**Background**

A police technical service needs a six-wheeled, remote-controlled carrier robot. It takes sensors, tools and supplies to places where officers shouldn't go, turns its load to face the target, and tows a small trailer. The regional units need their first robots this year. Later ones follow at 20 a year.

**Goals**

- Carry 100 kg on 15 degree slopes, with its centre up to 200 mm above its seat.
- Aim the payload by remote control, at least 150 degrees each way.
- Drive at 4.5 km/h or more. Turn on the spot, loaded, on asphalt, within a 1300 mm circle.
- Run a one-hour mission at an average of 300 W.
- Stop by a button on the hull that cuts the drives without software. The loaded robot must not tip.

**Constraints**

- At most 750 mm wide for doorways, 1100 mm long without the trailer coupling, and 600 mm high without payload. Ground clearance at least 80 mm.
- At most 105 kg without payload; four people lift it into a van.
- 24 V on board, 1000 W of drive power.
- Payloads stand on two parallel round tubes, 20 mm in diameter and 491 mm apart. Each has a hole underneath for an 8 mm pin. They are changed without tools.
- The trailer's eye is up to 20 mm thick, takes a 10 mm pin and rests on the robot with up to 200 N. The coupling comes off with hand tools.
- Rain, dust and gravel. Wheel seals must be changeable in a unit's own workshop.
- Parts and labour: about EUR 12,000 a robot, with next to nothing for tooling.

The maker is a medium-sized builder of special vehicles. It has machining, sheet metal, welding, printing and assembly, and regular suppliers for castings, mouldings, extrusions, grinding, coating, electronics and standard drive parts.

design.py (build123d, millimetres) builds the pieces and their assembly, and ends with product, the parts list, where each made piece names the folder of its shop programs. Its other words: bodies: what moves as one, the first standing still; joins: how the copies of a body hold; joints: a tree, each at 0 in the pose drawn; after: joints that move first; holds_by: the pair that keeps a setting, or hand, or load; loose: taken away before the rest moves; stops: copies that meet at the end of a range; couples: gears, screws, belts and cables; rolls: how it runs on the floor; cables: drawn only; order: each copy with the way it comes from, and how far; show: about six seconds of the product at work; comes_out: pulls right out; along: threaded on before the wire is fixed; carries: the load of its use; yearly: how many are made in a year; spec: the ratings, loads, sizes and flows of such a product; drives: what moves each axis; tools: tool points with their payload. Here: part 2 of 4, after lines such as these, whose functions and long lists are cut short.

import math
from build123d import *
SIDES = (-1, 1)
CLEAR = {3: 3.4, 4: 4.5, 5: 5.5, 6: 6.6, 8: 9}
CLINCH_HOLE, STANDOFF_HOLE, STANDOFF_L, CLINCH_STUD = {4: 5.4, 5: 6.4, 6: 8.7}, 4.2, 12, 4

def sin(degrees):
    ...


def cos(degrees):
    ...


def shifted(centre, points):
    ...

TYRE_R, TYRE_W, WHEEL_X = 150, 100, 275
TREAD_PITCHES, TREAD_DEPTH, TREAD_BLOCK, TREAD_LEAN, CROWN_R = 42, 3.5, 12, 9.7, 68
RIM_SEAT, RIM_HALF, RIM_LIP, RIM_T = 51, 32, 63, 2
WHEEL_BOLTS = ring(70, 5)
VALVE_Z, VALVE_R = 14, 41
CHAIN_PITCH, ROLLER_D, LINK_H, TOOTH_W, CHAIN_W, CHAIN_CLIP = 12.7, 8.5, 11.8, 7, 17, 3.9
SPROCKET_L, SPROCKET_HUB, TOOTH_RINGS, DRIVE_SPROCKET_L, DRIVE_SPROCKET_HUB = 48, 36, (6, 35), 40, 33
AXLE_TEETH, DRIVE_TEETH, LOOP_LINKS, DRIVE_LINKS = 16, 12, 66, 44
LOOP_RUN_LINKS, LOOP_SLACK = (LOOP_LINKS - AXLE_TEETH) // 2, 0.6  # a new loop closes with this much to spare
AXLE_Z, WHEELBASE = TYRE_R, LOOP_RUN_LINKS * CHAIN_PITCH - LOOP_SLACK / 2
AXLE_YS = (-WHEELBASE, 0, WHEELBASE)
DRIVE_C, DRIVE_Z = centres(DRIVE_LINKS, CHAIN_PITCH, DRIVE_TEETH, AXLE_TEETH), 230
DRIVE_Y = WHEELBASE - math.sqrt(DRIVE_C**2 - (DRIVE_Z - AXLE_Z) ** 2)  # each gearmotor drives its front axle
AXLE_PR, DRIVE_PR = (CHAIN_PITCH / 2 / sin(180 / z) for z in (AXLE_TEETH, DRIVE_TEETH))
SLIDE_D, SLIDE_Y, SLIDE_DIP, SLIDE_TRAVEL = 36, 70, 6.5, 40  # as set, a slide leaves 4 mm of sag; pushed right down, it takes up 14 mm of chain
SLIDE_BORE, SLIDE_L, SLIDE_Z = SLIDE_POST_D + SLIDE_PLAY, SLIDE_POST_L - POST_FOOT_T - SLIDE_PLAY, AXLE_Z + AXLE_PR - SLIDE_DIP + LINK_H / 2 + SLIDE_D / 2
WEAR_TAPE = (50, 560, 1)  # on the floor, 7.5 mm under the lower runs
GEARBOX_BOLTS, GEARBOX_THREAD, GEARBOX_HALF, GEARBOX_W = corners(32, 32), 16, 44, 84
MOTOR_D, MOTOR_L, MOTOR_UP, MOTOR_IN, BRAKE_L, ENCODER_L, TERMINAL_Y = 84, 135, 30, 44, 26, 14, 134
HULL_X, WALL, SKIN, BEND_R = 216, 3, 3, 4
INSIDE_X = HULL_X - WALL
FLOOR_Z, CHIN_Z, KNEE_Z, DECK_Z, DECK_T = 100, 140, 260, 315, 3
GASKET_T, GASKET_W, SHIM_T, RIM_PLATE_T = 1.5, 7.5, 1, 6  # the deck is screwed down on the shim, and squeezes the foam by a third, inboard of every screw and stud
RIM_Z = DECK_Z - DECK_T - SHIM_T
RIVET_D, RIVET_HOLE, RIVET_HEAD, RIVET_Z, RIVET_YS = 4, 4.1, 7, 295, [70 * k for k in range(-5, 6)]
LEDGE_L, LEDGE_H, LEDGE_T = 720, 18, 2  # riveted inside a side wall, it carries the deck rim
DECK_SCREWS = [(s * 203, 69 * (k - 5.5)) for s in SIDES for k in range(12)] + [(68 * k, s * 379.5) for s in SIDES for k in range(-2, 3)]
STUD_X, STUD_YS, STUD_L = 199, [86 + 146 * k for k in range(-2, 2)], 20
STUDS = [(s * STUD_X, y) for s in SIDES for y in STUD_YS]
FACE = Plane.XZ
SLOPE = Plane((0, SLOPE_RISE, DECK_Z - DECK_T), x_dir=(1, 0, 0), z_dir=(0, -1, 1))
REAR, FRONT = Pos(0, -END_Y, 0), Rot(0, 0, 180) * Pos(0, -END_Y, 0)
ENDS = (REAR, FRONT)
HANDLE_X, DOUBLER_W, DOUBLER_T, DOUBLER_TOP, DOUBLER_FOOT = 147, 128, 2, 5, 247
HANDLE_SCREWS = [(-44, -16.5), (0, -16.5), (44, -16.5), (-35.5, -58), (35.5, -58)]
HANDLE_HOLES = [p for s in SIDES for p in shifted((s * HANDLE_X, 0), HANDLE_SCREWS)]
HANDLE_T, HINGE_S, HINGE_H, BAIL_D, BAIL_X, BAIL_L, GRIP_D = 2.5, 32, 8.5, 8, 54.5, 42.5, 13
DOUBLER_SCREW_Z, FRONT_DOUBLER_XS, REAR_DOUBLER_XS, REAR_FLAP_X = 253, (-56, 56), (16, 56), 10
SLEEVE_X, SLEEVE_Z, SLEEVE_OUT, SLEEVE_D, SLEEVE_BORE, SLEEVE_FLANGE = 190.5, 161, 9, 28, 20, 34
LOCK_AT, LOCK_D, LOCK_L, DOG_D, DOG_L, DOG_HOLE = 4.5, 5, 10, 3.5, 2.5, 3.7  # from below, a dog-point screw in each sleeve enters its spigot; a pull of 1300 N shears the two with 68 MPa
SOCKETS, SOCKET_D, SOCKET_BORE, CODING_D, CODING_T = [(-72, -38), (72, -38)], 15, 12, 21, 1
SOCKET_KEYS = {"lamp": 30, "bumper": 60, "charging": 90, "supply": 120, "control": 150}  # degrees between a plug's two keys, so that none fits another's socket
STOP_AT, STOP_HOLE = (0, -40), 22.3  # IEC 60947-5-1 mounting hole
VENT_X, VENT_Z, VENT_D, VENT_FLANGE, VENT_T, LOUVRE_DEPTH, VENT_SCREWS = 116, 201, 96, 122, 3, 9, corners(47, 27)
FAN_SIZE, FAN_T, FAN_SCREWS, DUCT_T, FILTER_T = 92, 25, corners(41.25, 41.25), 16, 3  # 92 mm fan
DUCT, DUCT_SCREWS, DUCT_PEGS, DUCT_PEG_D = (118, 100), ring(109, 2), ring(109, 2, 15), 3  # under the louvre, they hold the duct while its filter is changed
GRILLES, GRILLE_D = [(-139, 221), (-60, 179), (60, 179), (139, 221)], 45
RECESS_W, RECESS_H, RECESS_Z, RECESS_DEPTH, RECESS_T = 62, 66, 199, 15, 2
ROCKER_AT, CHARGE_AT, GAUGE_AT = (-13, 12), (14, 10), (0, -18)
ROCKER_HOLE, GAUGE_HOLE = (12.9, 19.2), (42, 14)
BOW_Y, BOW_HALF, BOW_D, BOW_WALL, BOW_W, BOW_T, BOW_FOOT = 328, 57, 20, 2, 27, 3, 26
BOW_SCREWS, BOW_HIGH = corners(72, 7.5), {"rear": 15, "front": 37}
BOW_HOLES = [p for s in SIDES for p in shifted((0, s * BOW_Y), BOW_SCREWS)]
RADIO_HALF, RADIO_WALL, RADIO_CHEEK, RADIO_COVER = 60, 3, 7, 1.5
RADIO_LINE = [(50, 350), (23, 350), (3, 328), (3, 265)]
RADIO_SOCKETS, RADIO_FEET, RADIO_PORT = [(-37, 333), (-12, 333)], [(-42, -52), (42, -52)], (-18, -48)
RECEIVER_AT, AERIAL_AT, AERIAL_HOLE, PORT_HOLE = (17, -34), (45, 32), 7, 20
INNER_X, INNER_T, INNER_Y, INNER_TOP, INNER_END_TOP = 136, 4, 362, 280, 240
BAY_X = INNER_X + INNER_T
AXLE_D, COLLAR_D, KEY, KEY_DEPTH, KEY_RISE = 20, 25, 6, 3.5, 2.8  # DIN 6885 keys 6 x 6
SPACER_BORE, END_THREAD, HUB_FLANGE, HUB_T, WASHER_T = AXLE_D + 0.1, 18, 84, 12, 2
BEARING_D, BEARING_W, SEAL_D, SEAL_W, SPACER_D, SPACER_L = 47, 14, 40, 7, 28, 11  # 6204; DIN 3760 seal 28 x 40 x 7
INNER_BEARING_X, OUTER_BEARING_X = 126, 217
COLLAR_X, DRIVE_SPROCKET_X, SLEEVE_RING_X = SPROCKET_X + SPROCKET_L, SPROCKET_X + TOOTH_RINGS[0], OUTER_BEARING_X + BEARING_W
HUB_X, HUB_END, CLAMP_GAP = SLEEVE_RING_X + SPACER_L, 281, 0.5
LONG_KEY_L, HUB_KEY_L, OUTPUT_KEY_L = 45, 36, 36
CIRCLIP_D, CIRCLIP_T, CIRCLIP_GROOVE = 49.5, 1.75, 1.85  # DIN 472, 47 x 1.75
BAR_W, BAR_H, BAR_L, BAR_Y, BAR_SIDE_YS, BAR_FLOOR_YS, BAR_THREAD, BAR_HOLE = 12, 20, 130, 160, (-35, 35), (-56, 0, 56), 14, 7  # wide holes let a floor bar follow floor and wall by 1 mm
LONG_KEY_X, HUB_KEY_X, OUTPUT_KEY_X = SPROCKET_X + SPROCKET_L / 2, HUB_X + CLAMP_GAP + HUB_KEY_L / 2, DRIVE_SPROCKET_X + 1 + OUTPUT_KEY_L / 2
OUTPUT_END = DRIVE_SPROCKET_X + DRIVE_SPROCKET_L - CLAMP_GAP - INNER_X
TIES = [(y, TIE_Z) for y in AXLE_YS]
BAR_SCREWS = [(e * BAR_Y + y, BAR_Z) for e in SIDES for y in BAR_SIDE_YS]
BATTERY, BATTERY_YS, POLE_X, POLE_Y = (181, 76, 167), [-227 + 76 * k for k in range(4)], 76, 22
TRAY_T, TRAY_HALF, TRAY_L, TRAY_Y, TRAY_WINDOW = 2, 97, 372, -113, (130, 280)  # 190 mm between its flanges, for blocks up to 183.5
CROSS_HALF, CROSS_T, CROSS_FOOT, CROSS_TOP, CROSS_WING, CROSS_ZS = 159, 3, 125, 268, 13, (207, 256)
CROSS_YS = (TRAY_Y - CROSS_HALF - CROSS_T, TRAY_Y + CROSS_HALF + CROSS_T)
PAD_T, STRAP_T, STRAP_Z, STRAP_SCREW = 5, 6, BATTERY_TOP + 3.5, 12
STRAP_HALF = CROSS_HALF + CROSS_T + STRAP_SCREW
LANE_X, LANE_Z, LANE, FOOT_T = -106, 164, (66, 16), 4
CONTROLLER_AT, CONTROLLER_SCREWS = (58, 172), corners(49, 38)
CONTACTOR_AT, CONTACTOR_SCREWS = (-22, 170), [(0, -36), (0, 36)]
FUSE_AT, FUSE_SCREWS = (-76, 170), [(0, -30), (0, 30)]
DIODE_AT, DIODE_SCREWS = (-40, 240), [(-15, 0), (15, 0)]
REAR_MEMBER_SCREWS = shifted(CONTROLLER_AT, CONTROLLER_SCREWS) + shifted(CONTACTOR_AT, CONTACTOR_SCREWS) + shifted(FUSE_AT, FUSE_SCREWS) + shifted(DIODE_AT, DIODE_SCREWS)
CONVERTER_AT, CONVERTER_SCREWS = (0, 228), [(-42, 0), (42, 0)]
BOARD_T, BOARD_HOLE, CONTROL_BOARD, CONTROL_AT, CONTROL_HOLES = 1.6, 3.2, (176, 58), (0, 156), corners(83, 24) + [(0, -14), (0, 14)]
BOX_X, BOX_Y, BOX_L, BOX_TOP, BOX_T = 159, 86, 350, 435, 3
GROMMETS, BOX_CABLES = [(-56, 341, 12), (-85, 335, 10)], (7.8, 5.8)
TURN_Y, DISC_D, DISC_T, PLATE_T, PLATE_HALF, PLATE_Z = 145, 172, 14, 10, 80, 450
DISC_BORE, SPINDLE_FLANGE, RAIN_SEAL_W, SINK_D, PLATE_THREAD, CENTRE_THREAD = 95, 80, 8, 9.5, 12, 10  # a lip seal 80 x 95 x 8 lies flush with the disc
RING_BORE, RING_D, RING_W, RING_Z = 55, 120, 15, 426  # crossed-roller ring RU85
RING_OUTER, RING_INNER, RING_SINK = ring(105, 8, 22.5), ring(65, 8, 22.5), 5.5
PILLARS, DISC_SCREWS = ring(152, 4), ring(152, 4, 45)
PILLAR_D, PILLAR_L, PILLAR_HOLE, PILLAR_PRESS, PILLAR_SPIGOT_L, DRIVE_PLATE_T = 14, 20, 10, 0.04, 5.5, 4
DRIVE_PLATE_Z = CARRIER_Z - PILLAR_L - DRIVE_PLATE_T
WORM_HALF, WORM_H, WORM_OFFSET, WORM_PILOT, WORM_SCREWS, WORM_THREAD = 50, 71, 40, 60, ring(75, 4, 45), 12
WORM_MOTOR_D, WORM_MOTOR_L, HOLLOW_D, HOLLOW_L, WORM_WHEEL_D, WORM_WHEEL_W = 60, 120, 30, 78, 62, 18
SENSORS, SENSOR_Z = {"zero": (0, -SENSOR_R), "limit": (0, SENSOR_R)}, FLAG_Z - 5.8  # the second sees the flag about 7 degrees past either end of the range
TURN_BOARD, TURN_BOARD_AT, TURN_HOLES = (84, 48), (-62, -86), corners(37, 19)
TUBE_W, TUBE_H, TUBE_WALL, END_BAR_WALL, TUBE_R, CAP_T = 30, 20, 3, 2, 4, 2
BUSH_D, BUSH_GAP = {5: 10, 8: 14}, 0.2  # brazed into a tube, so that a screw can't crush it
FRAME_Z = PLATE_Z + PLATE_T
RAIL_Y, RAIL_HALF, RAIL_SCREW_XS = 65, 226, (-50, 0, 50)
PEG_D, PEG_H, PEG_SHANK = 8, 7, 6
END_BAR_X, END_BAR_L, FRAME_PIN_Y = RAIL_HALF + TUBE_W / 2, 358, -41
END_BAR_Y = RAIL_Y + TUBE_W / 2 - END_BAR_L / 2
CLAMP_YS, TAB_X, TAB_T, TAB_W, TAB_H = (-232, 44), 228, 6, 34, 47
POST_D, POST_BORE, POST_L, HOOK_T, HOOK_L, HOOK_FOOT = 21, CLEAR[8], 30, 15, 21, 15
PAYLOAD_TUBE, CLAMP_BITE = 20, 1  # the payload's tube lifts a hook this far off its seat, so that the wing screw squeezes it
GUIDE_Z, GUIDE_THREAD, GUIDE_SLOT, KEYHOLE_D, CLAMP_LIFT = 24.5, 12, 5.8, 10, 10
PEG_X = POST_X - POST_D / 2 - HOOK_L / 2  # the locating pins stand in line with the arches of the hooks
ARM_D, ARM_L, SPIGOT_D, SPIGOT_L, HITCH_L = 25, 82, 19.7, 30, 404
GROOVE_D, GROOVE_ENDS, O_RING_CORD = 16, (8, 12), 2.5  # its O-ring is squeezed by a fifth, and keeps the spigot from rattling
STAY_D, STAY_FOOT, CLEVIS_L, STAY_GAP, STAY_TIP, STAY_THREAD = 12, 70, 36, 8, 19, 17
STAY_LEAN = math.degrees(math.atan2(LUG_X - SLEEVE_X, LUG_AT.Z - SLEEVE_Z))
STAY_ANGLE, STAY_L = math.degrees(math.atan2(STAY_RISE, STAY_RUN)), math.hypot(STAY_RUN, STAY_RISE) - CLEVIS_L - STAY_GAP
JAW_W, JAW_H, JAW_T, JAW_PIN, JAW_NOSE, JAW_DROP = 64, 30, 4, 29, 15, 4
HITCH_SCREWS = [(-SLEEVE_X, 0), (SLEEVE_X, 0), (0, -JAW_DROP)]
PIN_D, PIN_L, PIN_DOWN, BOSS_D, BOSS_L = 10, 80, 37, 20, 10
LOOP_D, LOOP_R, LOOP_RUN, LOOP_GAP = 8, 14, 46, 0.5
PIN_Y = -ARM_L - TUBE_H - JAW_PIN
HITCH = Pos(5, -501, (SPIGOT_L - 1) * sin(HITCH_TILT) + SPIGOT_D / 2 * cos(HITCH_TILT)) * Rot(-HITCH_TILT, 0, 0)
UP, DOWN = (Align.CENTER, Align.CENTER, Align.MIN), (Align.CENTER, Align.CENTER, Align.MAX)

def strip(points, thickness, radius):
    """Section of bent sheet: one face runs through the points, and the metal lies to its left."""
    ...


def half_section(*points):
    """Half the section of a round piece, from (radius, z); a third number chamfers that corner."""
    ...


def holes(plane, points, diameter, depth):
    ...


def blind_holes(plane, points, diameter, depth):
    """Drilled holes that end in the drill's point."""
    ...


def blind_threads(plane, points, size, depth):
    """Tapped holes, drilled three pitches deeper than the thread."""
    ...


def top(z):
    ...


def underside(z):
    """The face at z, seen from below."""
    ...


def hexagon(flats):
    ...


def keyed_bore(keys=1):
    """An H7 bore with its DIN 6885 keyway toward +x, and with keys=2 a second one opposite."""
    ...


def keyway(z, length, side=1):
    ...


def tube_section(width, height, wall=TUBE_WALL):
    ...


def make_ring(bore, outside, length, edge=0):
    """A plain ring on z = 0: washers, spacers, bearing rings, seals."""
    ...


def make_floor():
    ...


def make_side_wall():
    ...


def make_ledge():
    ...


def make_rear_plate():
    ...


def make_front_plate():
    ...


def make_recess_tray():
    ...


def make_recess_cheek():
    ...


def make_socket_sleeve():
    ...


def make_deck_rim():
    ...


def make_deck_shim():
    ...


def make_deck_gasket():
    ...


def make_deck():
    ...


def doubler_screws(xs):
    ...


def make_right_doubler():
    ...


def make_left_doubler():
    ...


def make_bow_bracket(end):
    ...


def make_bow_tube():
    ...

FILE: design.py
def make_drive_pillar():
    """Its spigot is pressed into the carrier plate, whose underside is z = 0."""
    r, spigot, bore = PILLAR_D / 2, (PILLAR_HOLE + PILLAR_PRESS) / 2, CLEAR[6] / 2
    with BuildPart() as part:
        revolve(half_section((bore, -PILLAR_L), (r, -PILLAR_L, 0.3), (r, 0), (spigot, 0), (spigot, PILLAR_SPIGOT_L, 0.5), (bore, PILLAR_SPIGOT_L)), Axis.Z)
    return part.part


def make_drive_plate():
    """The gearbox centres it on the spindle; then its four screws are tightened from below."""
    t, reach, tip = DRIVE_PLATE_T, PILLARS[0][0] + 12, 12
    left, back = TURN_BOARD_AT[0] - TURN_BOARD[0] / 2 - 4, TURN_BOARD_AT[1] - TURN_BOARD[1] / 2 - 4
    with BuildPart() as part:
        with BuildSketch() as outline:
            Polygon((reach, tip), (tip, reach), (-tip, reach), (-reach, tip), (left, back + TURN_BOARD[1] + 8), (left, back), (-tip, back), (reach, -tip), align=None)
            fillet(outline.vertices(), 8)
        extrude(amount=t)
        holes(top(t), [(0, 0)], WORM_PILOT + 0.3, t)
        holes(top(t), WORM_SCREWS, CLEAR[6], t)
        holes(top(t), PILLARS, CLEAR[6] + 0.4, t)
        holes(top(t), shifted(TURN_BOARD_AT, TURN_HOLES), STANDOFF_HOLE, t)
        holes(top(t), SENSORS.values(), 8, t)  # M8 x 1
    return part.part


def make_rail():
    """The bushes go in through the lower wall, which is in compression. The upper one has only the screws' holes."""
    with BuildPart() as part:
        extrude(Plane.YZ * tube_section(TUBE_W, TUBE_H), RAIL_HALF, both=True)
        holes(top(TUBE_H / 2), [(x, 0) for x in RAIL_SCREW_XS], CLEAR[5], TUBE_WALL)
        holes(underside(-TUBE_H / 2), [(x, 0) for x in RAIL_SCREW_XS], BUSH_D[5], TUBE_WALL)
    return part.part


def make_bush(screw, length):
    return make_ring(CLEAR[screw], BUSH_D[screw] - BUSH_GAP, length, 0.3)


def make_rail_bush():
    return make_bush(5, TUBE_H - TUBE_WALL)


def make_hitch_bush():
    return make_bush(8, TUBE_H)


def make_locating_pin():
    r = PEG_SHANK / 2 - 0.05
    with BuildPart() as part:
        revolve(half_section((0, -TUBE_H), (r, -TUBE_H, 0.5), (r, 0), (PEG_D / 2, 0), (PEG_D / 2, PEG_H, 1.5), (0, PEG_H)), Axis.Z)
    return part.part


def make_end_bar():
    with BuildPart() as part:
        extrude(Plane.XZ * tube_section(TUBE_W, TUBE_H, END_BAR_WALL), END_BAR_L / 2, both=True)
        holes(top(TUBE_H / 2), [(PEG_X - END_BAR_X, FRAME_PIN_Y - END_BAR_Y)], PEG_SHANK, TUBE_H)
    return part.part


def make_tube_cap():
    with BuildPart() as part:
        with BuildSketch():
            RectangleRounded(TUBE_W, TUBE_H, TUBE_R)
        extrude(amount=CAP_T)
    return part.part


def make_clamp_tab():
    """The head of the guide screw goes through the keyhole and bears behind the slot, so that the wing screw isn't bent."""
    with BuildPart() as part:
        with BuildSketch():
            Rectangle(TAB_W, TAB_H - TAB_W / 2, align=(Align.CENTER, Align.MIN))
            with Locations((0, TAB_H - TAB_W / 2)):
                Circle(TAB_W / 2)
            with Locations((0, GUIDE_Z + CLAMP_LIFT / 2 - 1)):
                SlotCenterToCenter(CLAMP_LIFT, GUIDE_SLOT, rotation=90, mode=Mode.SUBTRACT)
            with Locations((0, GUIDE_Z + CLAMP_LIFT)):
                Circle(KEYHOLE_D / 2, mode=Mode.SUBTRACT)
        extrude(amount=TAB_T)
    return part.part


def make_post(bore, length):
    with BuildPart() as part:
        revolve(half_section((bore / 2, 0), (POST_D / 2, 0, 0.5), (POST_D / 2, length, 0.5), (bore / 2, length)), Axis.Z)
    return part.part


def make_clamp_nut():
    return make_post(8, TUBE_H)


def make_clamp_sleeve():
    return make_post(POST_BORE, POST_L)


def make_clamp_hook():
    """Arches from its sleeve over the payload's tube; x = 0 lies against the sleeve, y = 0 on the end bar."""
    r = PAYLOAD_TUBE / 2
    with BuildPart() as part:
        with BuildSketch() as side:
            with Locations((0, HOOK_FOOT)):
                Rectangle(HOOK_L, POST_L - HOOK_FOOT, align=Align.MIN)
            fillet(side.vertices().group_by(Axis.Y)[-1].sort_by(Axis.X)[-1], 1.5)
            with Locations((HOOK_L / 2, r - CLAMP_BITE)):
                Circle(r, mode=Mode.SUBTRACT)
        extrude(amount=HOOK_T / 2, both=True)
        blind_threads(Plane.YZ.offset(HOOK_L), [(GUIDE_Z, 0)], 5, GUIDE_THREAD)
    return part.part


# ---------------------------------------------------------------- hitch


def make_hitch_bar():
    with BuildPart() as part:
        extrude(Plane.YZ * tube_section(TUBE_H, TUBE_W), HITCH_L / 2, both=True)
        holes(FACE.offset(TUBE_H / 2), HITCH_SCREWS, BUSH_D[8], TUBE_H)
    return part.part


def make_hitch_arm():
    r, s, (near, far) = ARM_D / 2, SPIGOT_D / 2, GROOVE_ENDS
    with BuildPart() as part:
        revolve(half_section((0, -ARM_L), (r, -ARM_L, 0.5), (r, 0, 1), (s, 0), (s, near), (GROOVE_D / 2, near), (GROOVE_D / 2, far), (s, far), (s, SPIGOT_L, 1), (0, SPIGOT_L)), Axis.Z)
        blind_threads(underside(-ARM_L), [(0, 0)], 8, END_THREAD)
        blind_holes(Plane.ZX.offset(s), [(LOCK_AT, 0)], DOG_HOLE, DOG_L + 1)  # takes the sleeve's lock screw
    return part.part


def make_stay():
    with BuildPart() as part:
        revolve(half_section((0, -STAY_D), (STAY_D / 2, -STAY_D), (STAY_D / 2, STAY_L, 1), (3, STAY_L), (3, STAY_L + STAY_TIP, 0.6), (0, STAY_L + STAY_TIP)), Axis.Z)  # M6 for the clevis
        split(bisect_by=Plane((0, 0, 0), z_dir=(0, -cos(STAY_ANGLE), sin(STAY_ANGLE))))
    return part.part


def make_jaw_plate():
    root = Vector(JAW_W / 2, -12)
    to_pin = Vector(0, -JAW_PIN) - root
    touch = root + to_pin.rotate(Axis.Z, math.degrees(math.asin(JAW_NOSE / to_pin.length))) * math.sqrt(1 - (JAW_NOSE / to_pin.length) ** 2)
    with BuildPart() as part:
        with BuildSketch() as outline:
            Polygon((-root.X, 0), (-root.X, root.Y), (-touch.X, touch.Y), touch, root, (root.X, 0), align=None)
            fillet(outline.vertices().filter_by_position(Axis.Y, root.Y - 1, root.Y + 1), 8)
            with Locations((0, -JAW_PIN)):
                Circle(JAW_NOSE)
        extrude(amount=JAW_T)
        holes(top(JAW_T), [(0, -JAW_PIN)], PIN_D + 0.5, JAW_T)
    return part.part


def make_jaw_back():
    with BuildPart() as part:
        Box(JAW_W, JAW_H - 2 * JAW_T, JAW_T, align=UP)
        Hole(CLEAR[8] / 2)
    return part.part


def make_pin_guide():
    return make_ring(PIN_D + 0.5, BOSS_D, BOSS_L, 0.5)


def make_pin_collar():
    with BuildPart() as part:
        add(make_pin_guide())
        holes(Plane.YZ.offset(BOSS_D / 2), [(0, BOSS_L / 2)], 5, BOSS_D / 2)
    return part.part


def make_hitch_pin():
    with BuildPart() as part:
        revolve(half_section((0, 0), (PIN_D / 2, 0, 1), (PIN_D / 2, PIN_L, 0.5), (0, PIN_L)), Axis.Z)
    return part.part


def make_pin_loop():
    """Its two ends meet over the pin, where they are welded to it."""
    half = LOOP_RUN / 2
    with BuildPart() as part:
        with BuildLine(Plane.XZ):
            Line((LOOP_GAP / 2, 0), (half, 0))
            ThreePointArc((half, 0), (half + LOOP_R, LOOP_R), (half, 2 * LOOP_R))
            Line((half, 2 * LOOP_R), (-half, 2 * LOOP_R))
            ThreePointArc((-half, 2 * LOOP_R), (-half - LOOP_R, LOOP_R), (-half, 0))
            Line((-half, 0), (-LOOP_GAP / 2, 0))
        with BuildSketch(Plane.YZ.offset(LOOP_GAP / 2)):
            Circle(LOOP_D / 2)
        sweep()
    return part.part


# ---------------------------------------------------------------- bought: wheels and drives


def make_tyre():
    shoulder, side, wide = on_crown(34), 116, TYRE_W / 2 - 1
    with BuildPart() as part:
        with BuildSketch(Plane.XZ):
            with BuildLine():
                for s in SIDES:
                    flip = lambda *points: [(r, s * z) for r, z in points]
                    ThreePointArc(*flip(shoulder, (126.5, 44), (side, wide - 2)))
                    Polyline(*flip((side, wide - 2), (side - 2, wide - 0.5), (side - 4, wide - 1)))  # kerb rib
                    ThreePointArc(*flip((side - 4, wide - 1), (103, wide + 0.5), (94, wide)))
                    Polyline(*flip((94, wide), (93, wide + 1), (91.5, wide - 0.5)))
                    ThreePointArc(*flip((91.5, wide - 0.5), (77, 44), (RIM_LIP + 1, RIM_HALF + 4)))
                    Polyline(*flip((RIM_LIP + 1, RIM_HALF + 4), (RIM_LIP - 3, RIM_HALF), (RIM_SEAT + 2, RIM_HALF), (RIM_SEAT, RIM_HALF - 2), (RIM_SEAT, RIM_HALF - 7), (RIM_LIP, RIM_HALF - 5)))
                ThreePointArc(on_crown(-34), on_crown(0), shoulder)
                add(tyre_lining())
            make_face()
        revolve(axis=Axis.Z)
        with PolarLocations(0, TREAD_PITCHES):
            add(tread_pitch().solids())
    return part.part


def on_crown(lean):
    """Radius and z on the tyre's crown, under the tread."""
    return TYRE_R - TREAD_DEPTH - CROWN_R * (1 - cos(lean)), CROWN_R * sin(lean)


def tread_pitch():
    """Seven staggered diamonds, linked by thin tie bars, and a long block down each shoulder."""
    step = 360 / TREAD_PITCHES
    seat = lambda r, z, lean, turn: Rot(0, 0, step * turn) * Plane((r, 0, z), x_dir=(0, 1, 0), z_dir=(cos(lean), 0, sin(lean))).location
    with BuildPart() as part:
        for row in range(-3, 4):
            r, z = on_crown(TREAD_LEAN * row)
            with Locations(seat(r, z, TREAD_LEAN * row, row % 2 / 2)):
                Box(TREAD_BLOCK * r / on_crown(0)[0], TREAD_BLOCK * r / on_crown(0)[0], 2 * TREAD_DEPTH - 0.4, rotation=(0, 0, 45))
        for s in SIDES:
            for row in range(-3, 3):
                lean = TREAD_LEAN * (row + 0.5)
                with Locations(seat(*on_crown(lean), lean, row % 2 / 2 + s / 4)):
                    Box(7, 1.8, 2 * TREAD_DEPTH - 1.8, rotation=(0, 0, 45 * s))
            with BuildSketch(Plane(seat(129, s * 41.5, s * 52, 0))):
                Polygon(*[(u, s * v) for u, v in ((0, -9), (6.5, -2), (6, 9), (-6, 9), (-6.5, -2))], align=None)
            extrude(amount=TREAD_DEPTH - 0.2, both=True)
    return part.part


def tyre_lining(inset=0):
    """The inside of the tyre, from bead to bead."""
    with BuildLine() as line:
        bead, flank = (RIM_LIP, RIM_HALF - 5 - inset), (122 - inset, 38.5 - inset)
        for s in SIDES:
            ThreePointArc((bead[0], s * bead[1]), (95, s * (44 - inset)), (flank[0], s * flank[1]))
        ThreePointArc((flank[0], -flank[1]), (TYRE_R - 10 - inset, 0), flank)
    return line.edges()


def make_inner_tube():
    with BuildPart() as part:
        with BuildSketch(Plane.XZ):
            for inset, mode in ((0, Mode.ADD), (1.2, Mode.SUBTRACT)):
                with BuildLine():
                    add(tyre_lining(inset))
                    Polyline((RIM_LIP, RIM_HALF - 5 - inset), (RIM_SEAT + inset, 22 - inset), (RIM_SEAT + inset, inset - 22), (RIM_LIP, inset + 5 - RIM_HALF))
                make_face(mode=mode)
        revolve(axis=Axis.Z)
        with BuildLine(Plane.XZ):
            FilletPolyline((-RIM_SEAT - 1, VALVE_Z), (-VALVE_R, VALVE_Z), (-VALVE_R, RIM_HALF - 2), radius=5)
        with BuildSketch(Plane.YZ.offset(-RIM_SEAT - 1)), Locations((0, VALVE_Z)):
            Circle(3.8)
        sweep()
        with Locations((-VALVE_R, 0, RIM_HALF - 8)):
            Cylinder(4.8, 10, align=UP)  # valve cap
        fillet(part.edges().filter_by(GeomType.CIRCLE).filter_by(lambda e: abs(e.radius - 4.8) < 0.01).sort_by(Axis.Z)[-1], 1.5)
    return part.part


def make_inner_rim():
    line = [(15.2, 0), (RIM_SEAT, 0), (RIM_SEAT, RIM_HALF), (RIM_LIP - 3, RIM_HALF), (RIM_LIP + 1, RIM_HALF + 4)]
    with BuildPart() as part:
        revolve(Plane.XZ * strip(line, RIM_T, 2), Axis.Z)
        holes(top(RIM_T), WHEEL_BOLTS, CLEAR[8], RIM_T)
    return part.part


def make_outer_rim():
    with BuildPart() as part:
        add(make_inner_rim())
        holes(Plane.YZ.offset(-VALVE_R), [(0, VALVE_Z)], 9, 12)
    return part.part


def make_sprocket(teeth, hub, length, rings=(0,)):
    r = CHAIN_PITCH / 2 / sin(180 / teeth)
    seat, tip = ROLLER_D / 2 + 0.3, r + 2.8
    with BuildPart() as part:
        with BuildSketch(*[top(z) for z in rings]):
            Circle(tip)
            with PolarLocations(r, teeth):
                Circle(seat, mode=Mode.SUBTRACT)
                Polygon((-seat * cos(60), -seat * sin(60)), (5, -7.6), (5, 7.6), (-seat * cos(60), seat * sin(60)), align=None, mode=Mode.SUBTRACT)
        extrude(amount=TOOTH_W)
        Cylinder(hub / 2, length, align=UP)
        extrude(keyed_bore(), length, mode=Mode.SUBTRACT)
    return part.part


def rollers(links, far, far_r):
    """Roller centres of a chain round an axle's sprocket at (0, 0) and a second one at far, from a seated roller on."""
    far = Vector(far)
    aim, lean = math.degrees(math.atan2(far.Y, far.X)), math.degrees(math.asin((AXLE_PR - far_r) / far.length))
    at = lambda centre, r, a: centre + Vector(r * cos(a), r * sin(a))
    leave, meet, step = aim + 270 + lean, aim + 90 - lean, 360 / AXLE_TEETH
    # A seated roller takes one pitch of the chain, though the arc under it is longer
    near_wrap, run = (leave - meet) / step, far.length * cos(lean) / CHAIN_PITCH
    far_wrap, first = links - near_wrap - 2 * run, (90 - meet) % step / step
    points = []
    for k in range(links):
        s = (first + k) % links
        if s <= near_wrap:
            points.append(at(Vector(), AXLE_PR, meet + s * step))
        elif s <= near_wrap + run:
            points.append(at(Vector(), AXLE_PR, leave) + Vector(cos(leave + 90), sin(leave + 90)) * (s - near_wrap) * CHAIN_PITCH)
        elif s <= links - run:
            points.append(at(far, far_r, leave + (s - near_wrap - run) / far_wrap * (180 - 2 * lean)))
        else:
            points.append(at(Vector(), AXLE_PR, meet) - Vector(cos(meet + 90), sin(meet + 90)) * (links - s) * CHAIN_PITCH)
    return points


def loop_rollers():
    """Roller centres of a loop from the middle axle at (0, 0) to an end axle, with the upper run under its slide."""
    wrap = lambda y, start: [Vector(y + AXLE_PR * cos(start + 360 * k / AXLE_TEETH), AXLE_PR * sin(start + 360 * k / AXLE_TEETH)) for k in range(AXLE_TEETH // 2)]
    run = [WHEELBASE * k / LOOP_RUN_LINKS for k in range(LOOP_RUN_LINKS + 1)]
    dip = lambda y: SLIDE_DIP * min(1, y / (SLIDE_Y - CHAIN_PITCH / 2), (WHEELBASE - y) / (WHEELBASE - SLIDE_Y - CHAIN_PITCH / 2))
    return wrap(0, 90) + [Vector(y, -AXLE_PR) for y in run[:-1]] + wrap(WHEELBASE, 270) + [Vector(y, AXLE_PR - dip(y)) for y in run[:0:-1]]


def make_chain(points):
    links = [((a + b) / 2, (b - a).length, math.degrees(math.atan2(b.Y - a.Y, b.X - a.X))) for a, b in zip(points, points[1:] + points[:1])]
    with BuildPart() as part:
        for k, (inside, outside) in enumerate(((3.9, 5.5), (5.5, 7))):  # inner and outer link plates
            with BuildSketch(mode=Mode.PRIVATE) as plates:
                for middle, length, turn in links[k::2]:
                    with Locations(middle):
                        SlotCenterToCenter(length, LINK_H - 1.4 * k, rotation=turn)
            for z in (inside, -outside):
                extrude(top(z) * plates.sketch, outside - inside, clean=False)
        with Locations(*points):
            Cylinder(ROLLER_D / 2, 9)
            Cylinder(2.2, CHAIN_W)
        middle, length, turn = links[AXLE_TEETH - 3]
        with BuildSketch(top(7)), Locations(middle):  # the room that the connecting link's clip takes
            SlotCenterToCenter(length, 8, rotation=turn)
        extrude(amount=CHAIN_W / 2 + CHAIN_CLIP - 7)
    return part.part


def make_wear_tape():
    with BuildPart() as part:
        Box(*WEAR_TAPE, align=UP)
    return part.part


def make_key(length):
    with BuildPart() as part:
        with BuildSketch(Plane((AXLE_D / 2 - KEY_DEPTH, 0, 0), x_dir=(0, 0, 1), z_dir=(1, 0, 0))):
            SlotOverall(length, KEY)
        extrude(amount=KEY)
    return part.part


def make_circlip():
    with BuildPart() as part:
        add(make_ring(BEARING_D - 5, CIRCLIP_D, CIRCLIP_T))
        with Locations((BEARING_D / 2, 0)):
            Box(12, 10, 4 * CIRCLIP_T, mode=Mode.SUBTRACT)
    return part.part


def make_seal(shaft=SPACER_D, bore=SEAL_D, width=SEAL_W):
    """Its closed face, at z = width, looks outward."""
    r, outside = shaft / 2, bore / 2
    with BuildPart() as part:
        revolve(half_section((r, 2), (r + 1.5, 2), (r + 2, width - 2), (outside - 1.5, width - 2), (outside - 1.5, 0), (outside, 0), (outside, width), (r + 1, width), (r, width - 3)), Axis.Z)
    return part.part


def make_o_ring():
    with BuildPart() as part:
        Torus((GROOVE_D + O_RING_CORD) / 2, O_RING_CORD / 2)
    return part.part


def make_gearmotor(side):
    """The output comes out of z = 0; x is up, and the motor lies toward the front."""
    ahead = Plane((MOTOR_UP, -side * GEARBOX_HALF, -MOTOR_IN), x_dir=(1, 0, 0), z_dir=(0, -side, 0))
    with BuildPart() as part:
        with BuildSketch(), Locations((12, 0)):
            RectangleRounded(2 * GEARBOX_HALF + 24, 2 * GEARBOX_HALF, 10)
        extrude(amount=-GEARBOX_W)
        with Locations(ahead):
            Cylinder(MOTOR_D / 2, MOTOR_L, align=UP)
            Cylinder(32, MOTOR_L + BRAKE_L, align=UP)  # brake
            Cylinder(22, MOTOR_L + BRAKE_L + ENCODER_L, align=UP)  # encoder
        with Locations((MOTOR_UP - MOTOR_D / 2 - 7, -side * TERMINAL_Y, -MOTOR_IN)):
            Box(22, 30, 30)  # terminal box
        holes(Plane.XY, [(0, 0)], COLLAR_D + 0.1, 40)
        holes(Plane.XY, GEARBOX_BOLTS, 8, GEARBOX_THREAD)
    return part.part


def make_gearmotor_shaft():
    shoulder, end = DRIVE_SPROCKET_X - INNER_X, OUTPUT_END
    with BuildPart() as part:
        revolve(half_section((0, -39.9), (COLLAR_D / 2, -39.9), (COLLAR_D / 2, shoulder), (AXLE_D / 2, shoulder), (AXLE_D / 2, end, 0.5), (0, end)), Axis.Z)
        keyway(OUTPUT_KEY_X - INNER_X, OUTPUT_KEY_L)
        holes(top(end), [(0, 0)], 8, END_THREAD)
    return part.part

def make_ring_outer():
    with BuildPart() as part:
        add(make_ring(85.1, RING_D, RING_W, 0.5))
        holes(top(RING_W), RING_OUTER, CLEAR[5], RING_W)
        holes(top(RING_SINK), RING_OUTER, SINK_D, RING_SINK)
    return part.part


def make_ring_inner():
    with BuildPart() as part:
        add(make_ring(RING_BORE, 85, RING_W, 0.5))
        holes(top(RING_W), RING_INNER, 5, RING_W)
    return part.part


def make_worm_motor():
    """z = 0 is the face that bears on the drive plate; the motor lies toward the rear."""
    behind = Plane((WORM_OFFSET, -WORM_HALF, -WORM_H / 2), z_dir=(0, -1, 0))
    with BuildPart() as part:
        with BuildSketch():
            RectangleRounded(2 * WORM_HALF, 2 * WORM_HALF, 20)
        extrude(amount=-WORM_H)
        Cylinder(WORM_PILOT / 2, 2.5, align=UP)
        with Locations(behind):
            Cylinder(28, 2 * WORM_HALF, align=DOWN)  # worm
            Cylinder(WORM_MOTOR_D / 2, WORM_MOTOR_L, align=UP)
            Cylinder(20, WORM_MOTOR_L + ENCODER_L, align=UP)  # encoder
        holes(top(2.5), [(0, 0)], HOLLOW_D + 0.1, HOLLOW_L)
        with Locations((0, 0, -WORM_H / 2)):
            Cylinder(WORM_WHEEL_D / 2 + 0.5, WORM_WHEEL_W + 0.1, mode=Mode.SUBTRACT)
        holes(Plane.XY, WORM_SCREWS, 6, WORM_THREAD)
    return part.part


def make_worm_shaft():
    with BuildPart() as part:
        add(make_ring(AXLE_D, HOLLOW_D, HOLLOW_L, 0.8))
        with Locations((0, 0, HOLLOW_L / 2)):
            Cylinder(WORM_WHEEL_D / 2, WORM_WHEEL_W)  # the worm wheel, without its teeth
        extrude(keyed_bore(), HOLLOW_L, mode=Mode.SUBTRACT)
    return part.part


# ---------------------------------------------------------------- bought: fittings and electrics


def make_handle_plate():
    t, wide = HANDLE_T, BAIL_X + 4.5
    with BuildPart() as part:
        with BuildSketch():
            with Locations((0, -28)):
                RectangleRounded(2 * wide, 42, 4)
            with Locations((0, -46)):
                RectangleRounded(2 * BAIL_X, 40, 9)
        extrude(amount=t)
        with BuildSketch(Plane.YZ):  # the tunnel that holds the bail and its spring
            Polygon((-HINGE_S - 13, t), (-HINGE_S + 9, t), (-HINGE_S + 4, HINGE_H + 6), (-HINGE_S - 9, HINGE_H + 6), align=None)
        extrude(amount=BAIL_X - 9.5, both=True)
        with BuildSketch(Plane.YZ):  # its ears stop the raised bail
            Polygon((-HINGE_S - 13, t), (-HINGE_S - BAIL_D / 2, t), (-HINGE_S - BAIL_D / 2, HINGE_H + 6), (-HINGE_S - 9, HINGE_H + 6), align=None)
        extrude(amount=wide, both=True)
        with Locations(*[(s * BAIL_X, -12) for s in SIDES]):
            Box(6, 6, HINGE_H - BAIL_D / 2, align=UP)
        with Locations((0, -9.5, t)):  # the bead along its upper edge
            Box(2 * BAIL_X - 6, 5, 1, align=UP)
        holes(Plane.YZ.offset(BAIL_X - 9.5), [(-HINGE_S, HINGE_H)], BAIL_D + 0.2, 2 * BAIL_X - 19)
        holes(top(t), HANDLE_SCREWS, CLEAR[4], t)
    return part.part


def bail_rod(diameter, start, inner=None):
    """A round bar bent like the bail, from y = start on one leg round the grip to the other."""
    line = [(-BAIL_X, start), (-BAIL_X, BAIL_L), (BAIL_X, BAIL_L), (BAIL_X, start)]
    if inner:
        line = [(-inner, start), *line, (inner, start)]
    with BuildPart() as part:
        with BuildLine():
            FilletPolyline(*line, radius=8)
        with BuildSketch(Plane((*line[0], 0), z_dir=Vector(line[1]) - Vector(line[0]))):
            Circle(diameter / 2)
        sweep()
    return part.part


def make_bail():
    return bail_rod(BAIL_D, 0, 20)


def make_grip():
    with BuildPart() as part:
        add(bail_rod(GRIP_D, 27))
        add(make_bail(), mode=Mode.SUBTRACT)
    return part.part


def make_star_knob():
    with BuildPart() as part:
        with BuildSketch(top(13)) as lobes:
            Circle(18)
            with PolarLocations(23, 3):
                Circle(14, mode=Mode.SUBTRACT)
            fillet(lobes.vertices(), 3.5)
        extrude(amount=9)
        fillet(part.edges().group_by(Axis.Z)[-1], 2.5)
        Cylinder(7, 13, align=UP)
        holes(top(16), [(0, 0)], 6, 16)
    return part.part


def make_wing_screw():
    with BuildPart() as part:
        with BuildSketch(Plane.XZ):
            Polygon((-6, 0.5), (6, 0.5), (18, 13), (9, 19), (3.5, 7), (-3.5, 7), (-9, 19), (-18, 13), align=None)
            with Locations((-13.5, 16), (13.5, 16)):
                Circle(5.6)
        extrude(amount=1.5, both=True)
        Cone(7.5, 6, 8, align=UP)
        Cylinder(4, 50, align=DOWN)
    return part.part


def make_red_plug():
    r = SLEEVE_BORE / 2
    with BuildPart() as part:
        revolve(half_section((0, -12), (r - 0.3, -12), (r + 0.2, -8), (r + 0.2, 0), (r + 2.5, 0), (r + 2.5, 1.5), (r - 1.2, 1.5, 0.5), (r - 1.2, -11), (0, -11)), Axis.Z)
    return part.part


def make_grille():
    r = GRILLE_D / 2
    with BuildPart() as part:
        with GridLocations(0, 3.8, 1, 11):
            Box(GRILLE_D, 1.8, 3)
        Cylinder(r - 1, 3, mode=Mode.INTERSECT)
        revolve(half_section((r - 1.5, -8), (r - 0.3, -8), (r + 0.4, -SKIN), (r - 0.1, -SKIN), (r - 0.1, 0), (r + 3, 0), (r + 3, 2, 1), (r - 1.5, 2)), Axis.Z)
    return part.part


def socket_keys(use):
    return [Rot(0, 0, s * SOCKET_KEYS[use] / 2 - 90) * Pos(SOCKET_BORE / 2, 0) for s in SIDES]


def make_socket(use, cap_open=False):
    """A push-pull panel socket with a sprung cap; its thread is M15 x 1."""
    with BuildPart() as part:
        Cylinder(9.5, 6, align=UP)
        Cylinder(SOCKET_D / 2, 18, align=DOWN)
        with Locations((0, 11, 0)):
            Box(10, 6, 10, align=UP)
        holes(top(6), [(0, 0)], SOCKET_BORE, 14)
        with Locations(top(6)), Locations(*socket_keys(use)):
            Box(1.6, 1.7, 14, align=DOWN, mode=Mode.SUBTRACT)
        with Locations(Pos(0, 12, 8) * Rot(-90 * cap_open, 0, 0) * Pos(0, -12, -2)):
            Cylinder(9, 4, align=UP)
            Cylinder(5.5, 4.6, align=UP)
            with Locations((0, 10, 0)):
                Box(6, 6, 3, align=UP)
    return part.part


def make_plug(use):
    r = SOCKET_BORE / 2
    with BuildPart() as part:
        revolve(half_section((0, -13), (r, -13, 0.5), (r, 0), (7.5, 0), (7.5, 12), (7, 13), (7.5, 14), (7.5, 26, 1), (0, 26)), Axis.Z)
        with Locations(*socket_keys(use)):
            Box(1.4, 1.5, 12, align=DOWN)
    return part.part


def make_coding_ring():
    return make_ring(SOCKET_D + 0.1, CODING_D, CODING_T)


def make_boot():
    with BuildPart() as part:
        Cone(6.5, 4.4, 24, align=UP)
    return part.part


def make_grommet(hole, wall=BOX_T):
    r, inside = hole / 2, hole / 2 - 2
    with BuildPart() as part:
        revolve(half_section((inside, -wall - 1.5), (r + 1, -wall - 1.5), (r + 1, -wall), (r, -wall), (r, 0), (r + 2, 0), (r + 2, 2.5, 1), (inside, 2.5)), Axis.Z)
    return part.part


def make_edge_strip():
    """Lines a cable slot of a cross member, whose face is z = 0."""
    lip = 1.5
    with BuildPart() as part:
        with BuildSketch(top(lip)):
            SlotOverall(LANE[0] + 2 * lip, LANE[1] + 2 * lip, rotation=90)
            SlotOverall(LANE[0] - 2 * lip, LANE[1] - 2 * lip, rotation=90, mode=Mode.SUBTRACT)
        extrude(amount=-CROSS_T - 2 * lip)
        with BuildSketch():
            Rectangle(2 * LANE[1], 2 * LANE[0])
            SlotOverall(*LANE, rotation=90, mode=Mode.SUBTRACT)
        extrude(amount=-CROSS_T, mode=Mode.SUBTRACT)
    return part.part


def make_cable_tie():
    length, width = sum(BOX_CABLES) - 0.6, max(BOX_CABLES) - 0.6  # drawn tight
    with BuildPart() as part:
        with BuildSketch():
            SlotOverall(length + 2, width + 2)
            with Locations((0, width / 2 + 2)):
                Rectangle(4, 4)
            SlotOverall(length, width, mode=Mode.SUBTRACT)
        extrude(amount=1.8, both=True)
    return part.part


def make_stop_body():
    with BuildPart() as part:
        revolve(half_section((0, -36), (10, -36), (10, -14), (11, -14), (11, 0), (14, 0), (14, 5, 1), (0, 5)), Axis.Z)
        holes(top(5), [(0, 0)], 14.1, 16)
    return part.part


def make_stop_head():
    with BuildPart() as part:
        with Locations((0, 0, 9)):
            Cylinder(16, 11, align=UP)
        fillet(part.edges().group_by(Axis.Z)[-1], 5)
        holes(top(20), [(0, 0)], 18, 0.5)
        with Locations((0, 0, 9)):
            Cylinder(7, 16, align=DOWN)
    return part.part


def barbs(half, width):
    """Two spring catches behind the recess tray, on a body that reaches half to each side."""
    with BuildSketch(Plane.XZ) as section:
        Polygon((-half - 0.6, -RECESS_T), (-half, -9), (half, -9), (half + 0.6, -RECESS_T), align=None)
    extrude(section.sketch, width / 2, both=True)


def make_rocker():
    with BuildPart() as part:
        Box(21, 15, 2, align=UP)
        Box(ROCKER_HOLE[1] - 0.2, ROCKER_HOLE[0] - 0.2, 11, align=DOWN)
        Box(7.8, 4.8, 17, align=DOWN)
        barbs(ROCKER_HOLE[1] / 2 - 0.1, 5)
        with BuildSketch(Plane.XZ):
            Polygon((-8.3, 2), (8.3, 2), (8.3, 5), (-8.3, 3), align=None)
        extrude(amount=5, both=True)
    return part.part


def make_gauge():
    with BuildPart() as part:
        Box(GAUGE_HOLE[0] + 6, GAUGE_HOLE[1] + 6, 3, align=UP)
        Box(GAUGE_HOLE[0] - 0.2, GAUGE_HOLE[1] - 0.2, 20, align=DOWN)
        barbs(GAUGE_HOLE[0] / 2 - 0.1, 6)
        with Locations((0, 0, 3)), GridLocations(4, 0, 10, 1):
            Box(2.6, 8, 1, mode=Mode.SUBTRACT)
    return part.part


def make_fan():
    with BuildPart() as part:
        with PolarLocations(30, 7), Locations(Pos(0, 0, FAN_T / 2) * Rot(40, 0, 0)):
            Box(24, 17, 1.2)
        Cylinder(19, FAN_T, align=UP)
        with PolarLocations(31, 4, 45):
            Box(30, 4, 2.5, align=UP)
        with BuildSketch():
            RectangleRounded(FAN_SIZE, FAN_SIZE, 5)
            Circle(FAN_SIZE / 2 - 2, mode=Mode.SUBTRACT)
        extrude(amount=FAN_T)
        holes(top(FAN_T), FAN_SCREWS, CLEAR[4], FAN_T)
    return part.part


def make_battery():
    with BuildPart() as part:
        Box(*BATTERY, align=UP)
        fillet(part.edges().filter_by(Axis.Z) + part.edges().group_by(Axis.Z)[0], 3)
        with Locations(*[(s * POLE_X, POLE_Y, BATTERY[2]) for s in SIDES]):
            Cylinder(7, 14, align=UP)  # M5 poles with their lugs and caps
    return part.part


def make_controller():
    with BuildPart() as part:
        with BuildSketch():
            RectangleRounded(110, 88, 4)
        extrude(amount=FOOT_T)
        Box(84, 80, 30, align=UP)
        with Locations((-48.5, 0), (48.5, 0)), GridLocations(0, 8, 1, 8):
            Box(13, 2, 40, align=UP)  # cooling fins
        with Locations((0, 32, 30)):
            Box(84, 16, 14, align=UP)  # screw terminals
        with Locations((-18, 5, 30), (18, 5, 30)):
            Cylinder(9, 14, align=UP)
        with Locations((0, -28, 30)):
            Box(22, 9, 9, align=UP)  # signal socket
        holes(top(FOOT_T), CONTROLLER_SCREWS, CLEAR[4], FOOT_T)
    return part.part


def make_contactor():
    with BuildPart() as part:
        with BuildSketch():
            RectangleRounded(24, 84, 4)
        extrude(amount=FOOT_T)
        Box(38, 58, 46, align=UP)
        with Locations((0, -15, 46), (0, 15, 46)):
            Cylinder(7, 10, align=UP)  # M8 studs with their caps
        holes(top(FOOT_T), CONTACTOR_SCREWS, CLEAR[4], FOOT_T)
    return part.part


def make_fuse_block():
    with BuildPart() as part:
        with BuildSketch():
            RectangleRounded(20, 72, 4)
        extrude(amount=FOOT_T)
        Box(36, 48, 42, align=UP)
        with Locations((0, -15, 42), (0, 15, 42)):
            Cylinder(7, 14, align=UP)
        holes(top(FOOT_T), FUSE_SCREWS, CLEAR[4], FOOT_T)
    return part.part


def make_return_diode():
    with BuildPart() as part:
        with BuildSketch():
            RectangleRounded(40, 25, 4)
        extrude(amount=FOOT_T)
        Box(18, 25, 12, align=UP)
        with Locations((0, -6.5, 12), (0, 6.5, 12)):
            Cylinder(4.5, 4, align=UP)  # M4 terminals with their caps
        holes(top(FOOT_T), DIODE_SCREWS, CLEAR[4], FOOT_T)
    return part.part


def make_converter():
    with BuildPart() as part:
        with BuildSketch():
            RectangleRounded(96, 24, 5)
        extrude(amount=FOOT_T)
        Box(70, 70, 26, align=UP)
        with GridLocations(8, 0, 9, 1):
            Box(2, 50, 32, align=UP)
        holes(top(FOOT_T), CONVERTER_SCREWS, CLEAR[4], FOOT_T)
    return part.part


def make_receiver():
    with BuildPart() as part:
        Box(40, 24, 12, align=UP)
        fillet(part.edges().filter_by(Axis.Z), 2)
    return part.part


def make_clevis():
    """DIN 71752 G6 x 24 with its folding spring pin."""
    with BuildPart() as part:
        Cylinder(5, 9, align=UP)
        with Locations((0, 0, 9)):
            Box(12, 12, CLEVIS_L - 2, align=UP)
        chamfer(part.edges().filter_by(Axis.X).group_by(Axis.Z)[-1], 3)
        with Locations((0, 0, CLEVIS_L - 24)):
            Box(6, 12, 40, align=UP, mode=Mode.SUBTRACT)
        with Locations(Plane.YZ.offset(1)), Locations((0, CLEVIS_L)):
            Cylinder(3, 15)
        with Locations((6.3, 0, 4)):
            Box(0.6, 8, CLEVIS_L, align=UP)
        with BuildSketch(top(4)):  # the spring's clasp round the shank
            Circle(5.8)
            with Locations((6.6, 0)):
                Rectangle(4, 8, align=(Align.MAX, Align.CENTER))
            with Locations((-5.8, 0)):
                Rectangle(5, 12, mode=Mode.SUBTRACT)
        extrude(amount=4)
        holes(top(CLEVIS_L - 24), [(0, 0)], 6, CLEVIS_L - 24)
    return part.part


# ---------------------------------------------------------------- standard fasteners


def make_screw(size, length, kind="cap"):
    """ISO 4762 cap, ISO 7380 button or ISO 10642 countersunk head."""
    r, tip = size / 2, min(0.12 * size, 0.6)
    if kind == "cap":
        head, high, key = {3: 5.5, 4: 7, 5: 8.5, 6: 10, 8: 13}[size] / 2, size, {3: 2.5, 4: 3, 5: 4, 6: 5, 8: 6}[size]
        crown = [(r, 0), (head, 0), (head, high, 0.1 * size)]
    elif kind == "button":
        head, high, key = {3: 5.7, 4: 7.6, 5: 9.5, 6: 10.5}[size] / 2, 0.55 * size, {3: 2, 4: 2.5, 5: 3, 6: 4}[size]
        crown = [(r, 0), (head, 0), (head, 0.15 * high), (0.85 * head, 0.55 * high), (0.55 * head, high)]
    else:
        head, high, key = 1.12 * size, 0, {3: 2, 4: 2.5}[size]
        crown = [(r, r - head), (head, 0)]
    with BuildPart() as part:
        revolve(half_section((0, -length), (r, -length, tip), *crown, (0, high)), Axis.Z)
        extrude(top(high) * hexagon(key), -0.5 * size if kind == "cap" else -0.4 * size, mode=Mode.SUBTRACT)
    return part.part


def make_bolt(size, length, flats=13, high=5.3):
    """ISO 4017 hexagon head."""
    with BuildPart() as part:
        revolve(half_section((0, -length), (size / 2, -length, 0.6), (size / 2, 0), (0, 0)), Axis.Z)
        extrude(hexagon(flats), high)
    return part.part


def make_tapping_screw():
    with BuildPart() as part:
        revolve(half_section((0, -38), (0.4, -38), (2.1, -34.6), (2.1, 0), (4, 0), (4, 3.4, 1.3), (0, 3.4)), Axis.Z)
        with Locations((0, 0, 3.4)), PolarLocations(0, 2, angular_range=180):
            Box(4.4, 1, 2, align=DOWN, mode=Mode.SUBTRACT)
    return part.part


def make_nut(size, flats, high, collar=0):
    with BuildPart() as part:
        extrude(hexagon(flats), high)
        if collar:
            Cylinder(0.46 * flats, high + collar, align=UP)
        Hole(size / 2)
    return part.part


def make_rod(diameter, length):
    """Set screws, studs and sensors, from z = 0 down."""
    with BuildPart() as part:
        Cylinder(diameter / 2, length, align=DOWN)
        chamfer(part.edges().filter_by(GeomType.CIRCLE), 0.1 * diameter)
    return part.part


def make_lock_screw():
    """ISO 4028 set screw with a dog point."""
    with BuildPart() as part:
        revolve(half_section((0, -LOCK_L), (DOG_D / 2, -LOCK_L, 0.3), (DOG_D / 2, DOG_L - LOCK_L), (LOCK_D / 2, DOG_L - LOCK_L, 0.5), (LOCK_D / 2, 0, 0.5), (0, 0)), Axis.Z)
        extrude(hexagon(2.5), -3, mode=Mode.SUBTRACT)
    return part.part


def make_rivet():
    """As set: its countersunk head lies flush with z = 0."""
    r, head, grip = RIVET_D / 2, RIVET_HEAD / 2, WALL + LEDGE_T
    with BuildPart() as part:
        revolve(half_section((0, -grip - r), (1.5 * r, -grip - r, 0.6), (1.5 * r, -grip), (r, -grip), (r, r - head), (head, 0), (0, 0)), Axis.Z)
    return part.part


def make_clinch_stud(length):
    with BuildPart() as part:
        revolve(half_section((0, 0), (CLINCH_STUD / 2, 0), (CLINCH_STUD / 2, length, 0.5), (0, length)), Axis.Z)
    return part.part


def make_large_washer():
    return make_ring(8.4, 24, WASHER_T)


def make_insert(size, length):
    with BuildPart() as part:
        Cylinder(size / 2 + 0.5, length, align=DOWN)
        Hole(size / 2)
    return part.part


def make_clinch_nut(size):
    r, shank, (body, high) = size / 2, CLINCH_HOLE[size] / 2, {4: (7.9, 2), 5: (8.7, 2), 6: (11, 4)}[size]
    with BuildPart() as part:
        revolve(half_section((r, -0.9), (shank, -0.9), (shank, 0), (body / 2, 0), (body / 2, high), (r, high)), Axis.Z)
    return part.part


# ---------------------------------------------------------------- places


def on(plane, x=0, y=0, z=0):
    return plane.location * Pos(x, y, z)


def axis(side, x, y, z=AXLE_Z, turn=90):
    """z points out of that side of the robot; x points up, or turn degrees above forward."""
    return Plane((side * x, y, z), x_dir=(0, cos(turn), sin(turn)), z_dir=(side, 0, 0)).location


def across(side, x, thickness, y=0, z=0):
    """For a plate that stands lengthwise, from x outward."""
    return on(Plane.YZ, y, z, side * (x + thickness / 2) - thickness / 2)


def placed(piece, places):
    return [place * piece for place in places]


FLIP = Rot(180, 0, 0)
AXLES = [(s, y) for s in SIDES for y in AXLE_YS]
WALLS = [Rot(0, 0, 90 - 90 * s) * on(Plane.YZ, 0, 0, INSIDE_X) for s in SIDES]
TO_DRIVE = Vector(DRIVE_Y - WHEELBASE, DRIVE_Z - AXLE_Z)
DRIVE_ROLLERS = rollers(DRIVE_LINKS, TO_DRIVE, DRIVE_PR)
SEATED = max(DRIVE_ROLLERS, key=lambda p: p.length) - TO_DRIVE
DRIVE_TURN = math.degrees(math.atan2(SEATED.Y, SEATED.X))
HANDLES = [end * on(SLOPE, s * HANDLE_X, 0, DOUBLER_T) for end in ENDS for s in SIDES]
BAILS = [handle * Pos(0, -HINGE_S, HINGE_H) for handle in HANDLES]
SLEEVES = [end * on(FACE, s * SLEEVE_X, SLEEVE_Z) for end in ENDS for s in SIDES]
VENTS = [REAR * on(FACE, s * VENT_X, VENT_Z) for s in SIDES]
VENT_CLIPS = [(-s * max(VENT_SCREWS)[0], min(VENT_SCREWS)[1]) for s in SIDES]
RECESS = REAR * on(FACE, 0, RECESS_Z, -SKIN - RECESS_DEPTH)
STOP = REAR * on(SLOPE, *STOP_AT)
LAMPS, BUMPERS = ([end * on(SLOPE, *SOCKETS[k], CODING_T) for end, k in zip(ENDS, sides)] for sides in ((0, 1), (1, 0)))
CHARGE = RECESS * Pos(CHARGE_AT)
OPEN = [FRONT * Plane((x, RADIO_LINE[0][0], z), x_dir=(-1, 0, 0), z_dir=(0, 1, 0)).location for x, z in RADIO_SOCKETS]
RECEIVER, AERIAL = FRONT * on(SLOPE, *RECEIVER_AT, RADIO_WALL), FRONT * Pos(*AERIAL_AT, RADIO_LINE[0][1])
BOWS = {"rear": Pos(0, -BOW_Y, DECK_Z), "front": Pos(0, BOW_Y, DECK_Z)}
REAR_MEMBER, FRONT_MEMBER = Pos(0, CROSS_YS[0], 0), Pos(0, CROSS_YS[1], 0) * Rot(0, 0, 180)
CONTROLLER, CONTACTOR, FUSE, DIODE = (REAR_MEMBER * on(FACE, *p) for p in (CONTROLLER_AT, CONTACTOR_AT, FUSE_AT, DIODE_AT))
CONVERTER, CONTROL = FRONT_MEMBER * on(FACE, *CONVERTER_AT), FRONT_MEMBER * on(FACE, *CONTROL_AT, STANDOFF_L - CROSS_T)
TURN = Pos(0, TURN_Y, 0)
CABLE_TIES = [Plane((-17, 281, 427), x_dir=(-0.2, -1, 0), z_dir=(-1, 0.2, -0.25)).location, Plane((-57, 294, 378), x_dir=(-1, 0, 0.3), z_dir=(-0.3, 0, -1)).location]
WORM = TURN * Pos(0, 0, DRIVE_PLATE_Z)
TURN_CONTROL = WORM * Pos(*TURN_BOARD_AT, DRIVE_PLATE_T - STANDOFF_L) * FLIP
FRAME = TURN * Pos(0, 0, FRAME_Z + TUBE_H / 2)
CLAMPS = [FRAME * Pos(0, y, TUBE_H / 2) * Rot(0, 0, 90 + 90 * s) for s in SIDES for y in CLAMP_YS]  # those of the two sides look opposite ways
ARMS = [HITCH * Pos(s * SLEEVE_X, 0, 0) for s in SIDES]
STAYS = [arm * Rot(0, s * STAY_LEAN, 0) * Pos(0, -STAY_FOOT, ARM_D / 2) * Rot(STAY_ANGLE - 90, 0, 0) for s, arm in zip(SIDES, ARMS)]
JAW = HITCH * Pos(0, -ARM_L - TUBE_H, -JAW_DROP)
COLLAR = JAW * Pos(0, -JAW_PIN, -JAW_H / 2 - BOSS_L) * Rot(0, 0, 195)
PIN = HITCH * Pos(0, PIN_Y, -PIN_DOWN)

if __name__ == "__main__":
    wheels = [axis(s, WHEEL_X, y) for s, y in AXLES]
    outputs = lambda x: [axis(s, x, DRIVE_Y, DRIVE_Z, DRIVE_TURN) for s in SIDES]
    # Ends of axles and shafts that take a washer and a screw
    shaft_ends = [*(axis(s, INNER_BEARING_X, y) * FLIP for s, y in AXLES), *(axis(s, HUB_END, y) for s, y in AXLES), *outputs(DRIVE_SPROCKET_X + DRIVE_SPROCKET_L)]
    bearings = [axis(s, x, y) for x in (INNER_BEARING_X, OUTER_BEARING_X) for s, y in AXLES]
    slides = lambda x: [axis(s, x, e * SLIDE_Y, SLIDE_Z) for s in SIDES for e in SIDES]
    gearbox_bolts = [axis(s, BAY_X, *p) for s in SIDES for p in shifted((DRIVE_Y, DRIVE_Z), GEARBOX_BOLTS)]
    doubler_holes = [end * on(FACE, *p) for end, xs in zip(ENDS, (REAR_DOUBLER_XS, FRONT_DOUBLER_XS)) for p in doubler_screws(xs)]
    unit_holes = [REAR_MEMBER * on(FACE, *p) for p in REAR_MEMBER_SCREWS] + [CONVERTER * Pos(p) for p in CONVERTER_SCREWS]
    strap_holes = [Pos(0, TRAY_Y + e * STRAP_HALF, STRAP_Z) for e in SIDES]
    tie_ends = [axis(s, INNER_X, *p) * FLIP for s in SIDES for p in TIES] + [axis(s, HULL_X, *p) for s in SIDES for p in TIES]
    bar_holes = [axis(s, INNER_X - BAR_W, *p) * FLIP for s in SIDES for p in BAR_SCREWS]
    duct_holes = [vent * Pos(p) for vent in VENTS for p in DUCT_SCREWS]
    assembly = Compound(children=[
        Pos(0, 0, FLOOR_Z) * make_floor(),  # Floor-1
        *placed(make_side_wall(), WALLS),  # Side wall
        *placed(make_ledge(), WALLS),  # Ledge
        *placed(make_rivet(), [wall * Pos(y, RIVET_Z, WALL) for wall in WALLS for y in RIVET_YS]),  # Ledge rivet
        REAR * make_rear_plate(),  # Rear plate-1
        FRONT * make_front_plate(),  # Front plate-1
        RECESS * make_recess_tray(),  # Recess tray-1
        *placed(make_recess_cheek(), [RECESS * across(s, RECESS_W / 2, RECESS_T, 0, RECESS_DEPTH) for s in SIDES]),  # Recess cheek
        *placed(make_socket_sleeve(), SLEEVES),  # Socket sleeve
        *placed(make_red_plug(), [p * Pos(0, 0, SLEEVE_OUT) for p in SLEEVES]),  # Red plug
        *placed(make_lock_screw(), [p * on(FACE, 0, SLEEVE_OUT - LOCK_AT, SLEEVE_BORE / 2 + 0.3 + LOCK_L) for p in SLEEVES]),  # Lock screw
        Pos(0, 0, RIM_Z - RIM_PLATE_T) * make_deck_rim(),  # Deck rim-1
        Pos(0, 0, RIM_Z) * make_deck_shim(),  # Deck shim-1
        Pos(0, 0, RIM_Z) * make_deck_gasket(),  # Deck gasket-1
        Pos(0, 0, DECK_Z - DECK_T) * make_deck(),  # Deck-1
        *placed(make_screw(4, 10, "sunk"), [Pos(*p, DECK_Z) for p in DECK_SCREWS]),  # Deck screw
        *placed(make_rod(6, STUD_L + RIM_PLATE_T), [Pos(*p, RIM_Z + STUD_L) for p in STUDS]),  # Deck stud
        *placed(make_bow_bracket("rear"), [BOWS["rear"] * Rot(0, 0, a) * Pos(BOW_HALF, 0, 0) for a in (0, 180)]),  # Low bracket
        *placed(make_bow_bracket("front"), [BOWS["front"] * Rot(0, 0, a) * Pos(BOW_HALF, 0, 0) for a in (0, 180)]),  # High bracket
        *placed(make_bow_tube(), [BOWS[end] * on(Plane.YZ, 0, BOW_HIGH[end], -BOW_HALF) for end in BOWS]),  # Bow tube
        *placed(make_screw(4, 10), [Pos(*p, DECK_Z + BOW_T) for p in BOW_HOLES]),  # Bow screw
        *placed(make_clinch_nut(4), [end * on(SLOPE, *p, -SKIN) * FLIP for end in ENDS for p in HANDLE_HOLES] + [Pos(*p, DECK_Z - DECK_T) * FLIP for p in BOW_HOLES]),  # Clinch nut
        REAR * Pos(-HANDLE_X, 0, 0) * make_left_doubler(),  # Left doubler-1
        REAR * Pos(HANDLE_X, 0, 0) * make_right_doubler(),  # Right doubler-1
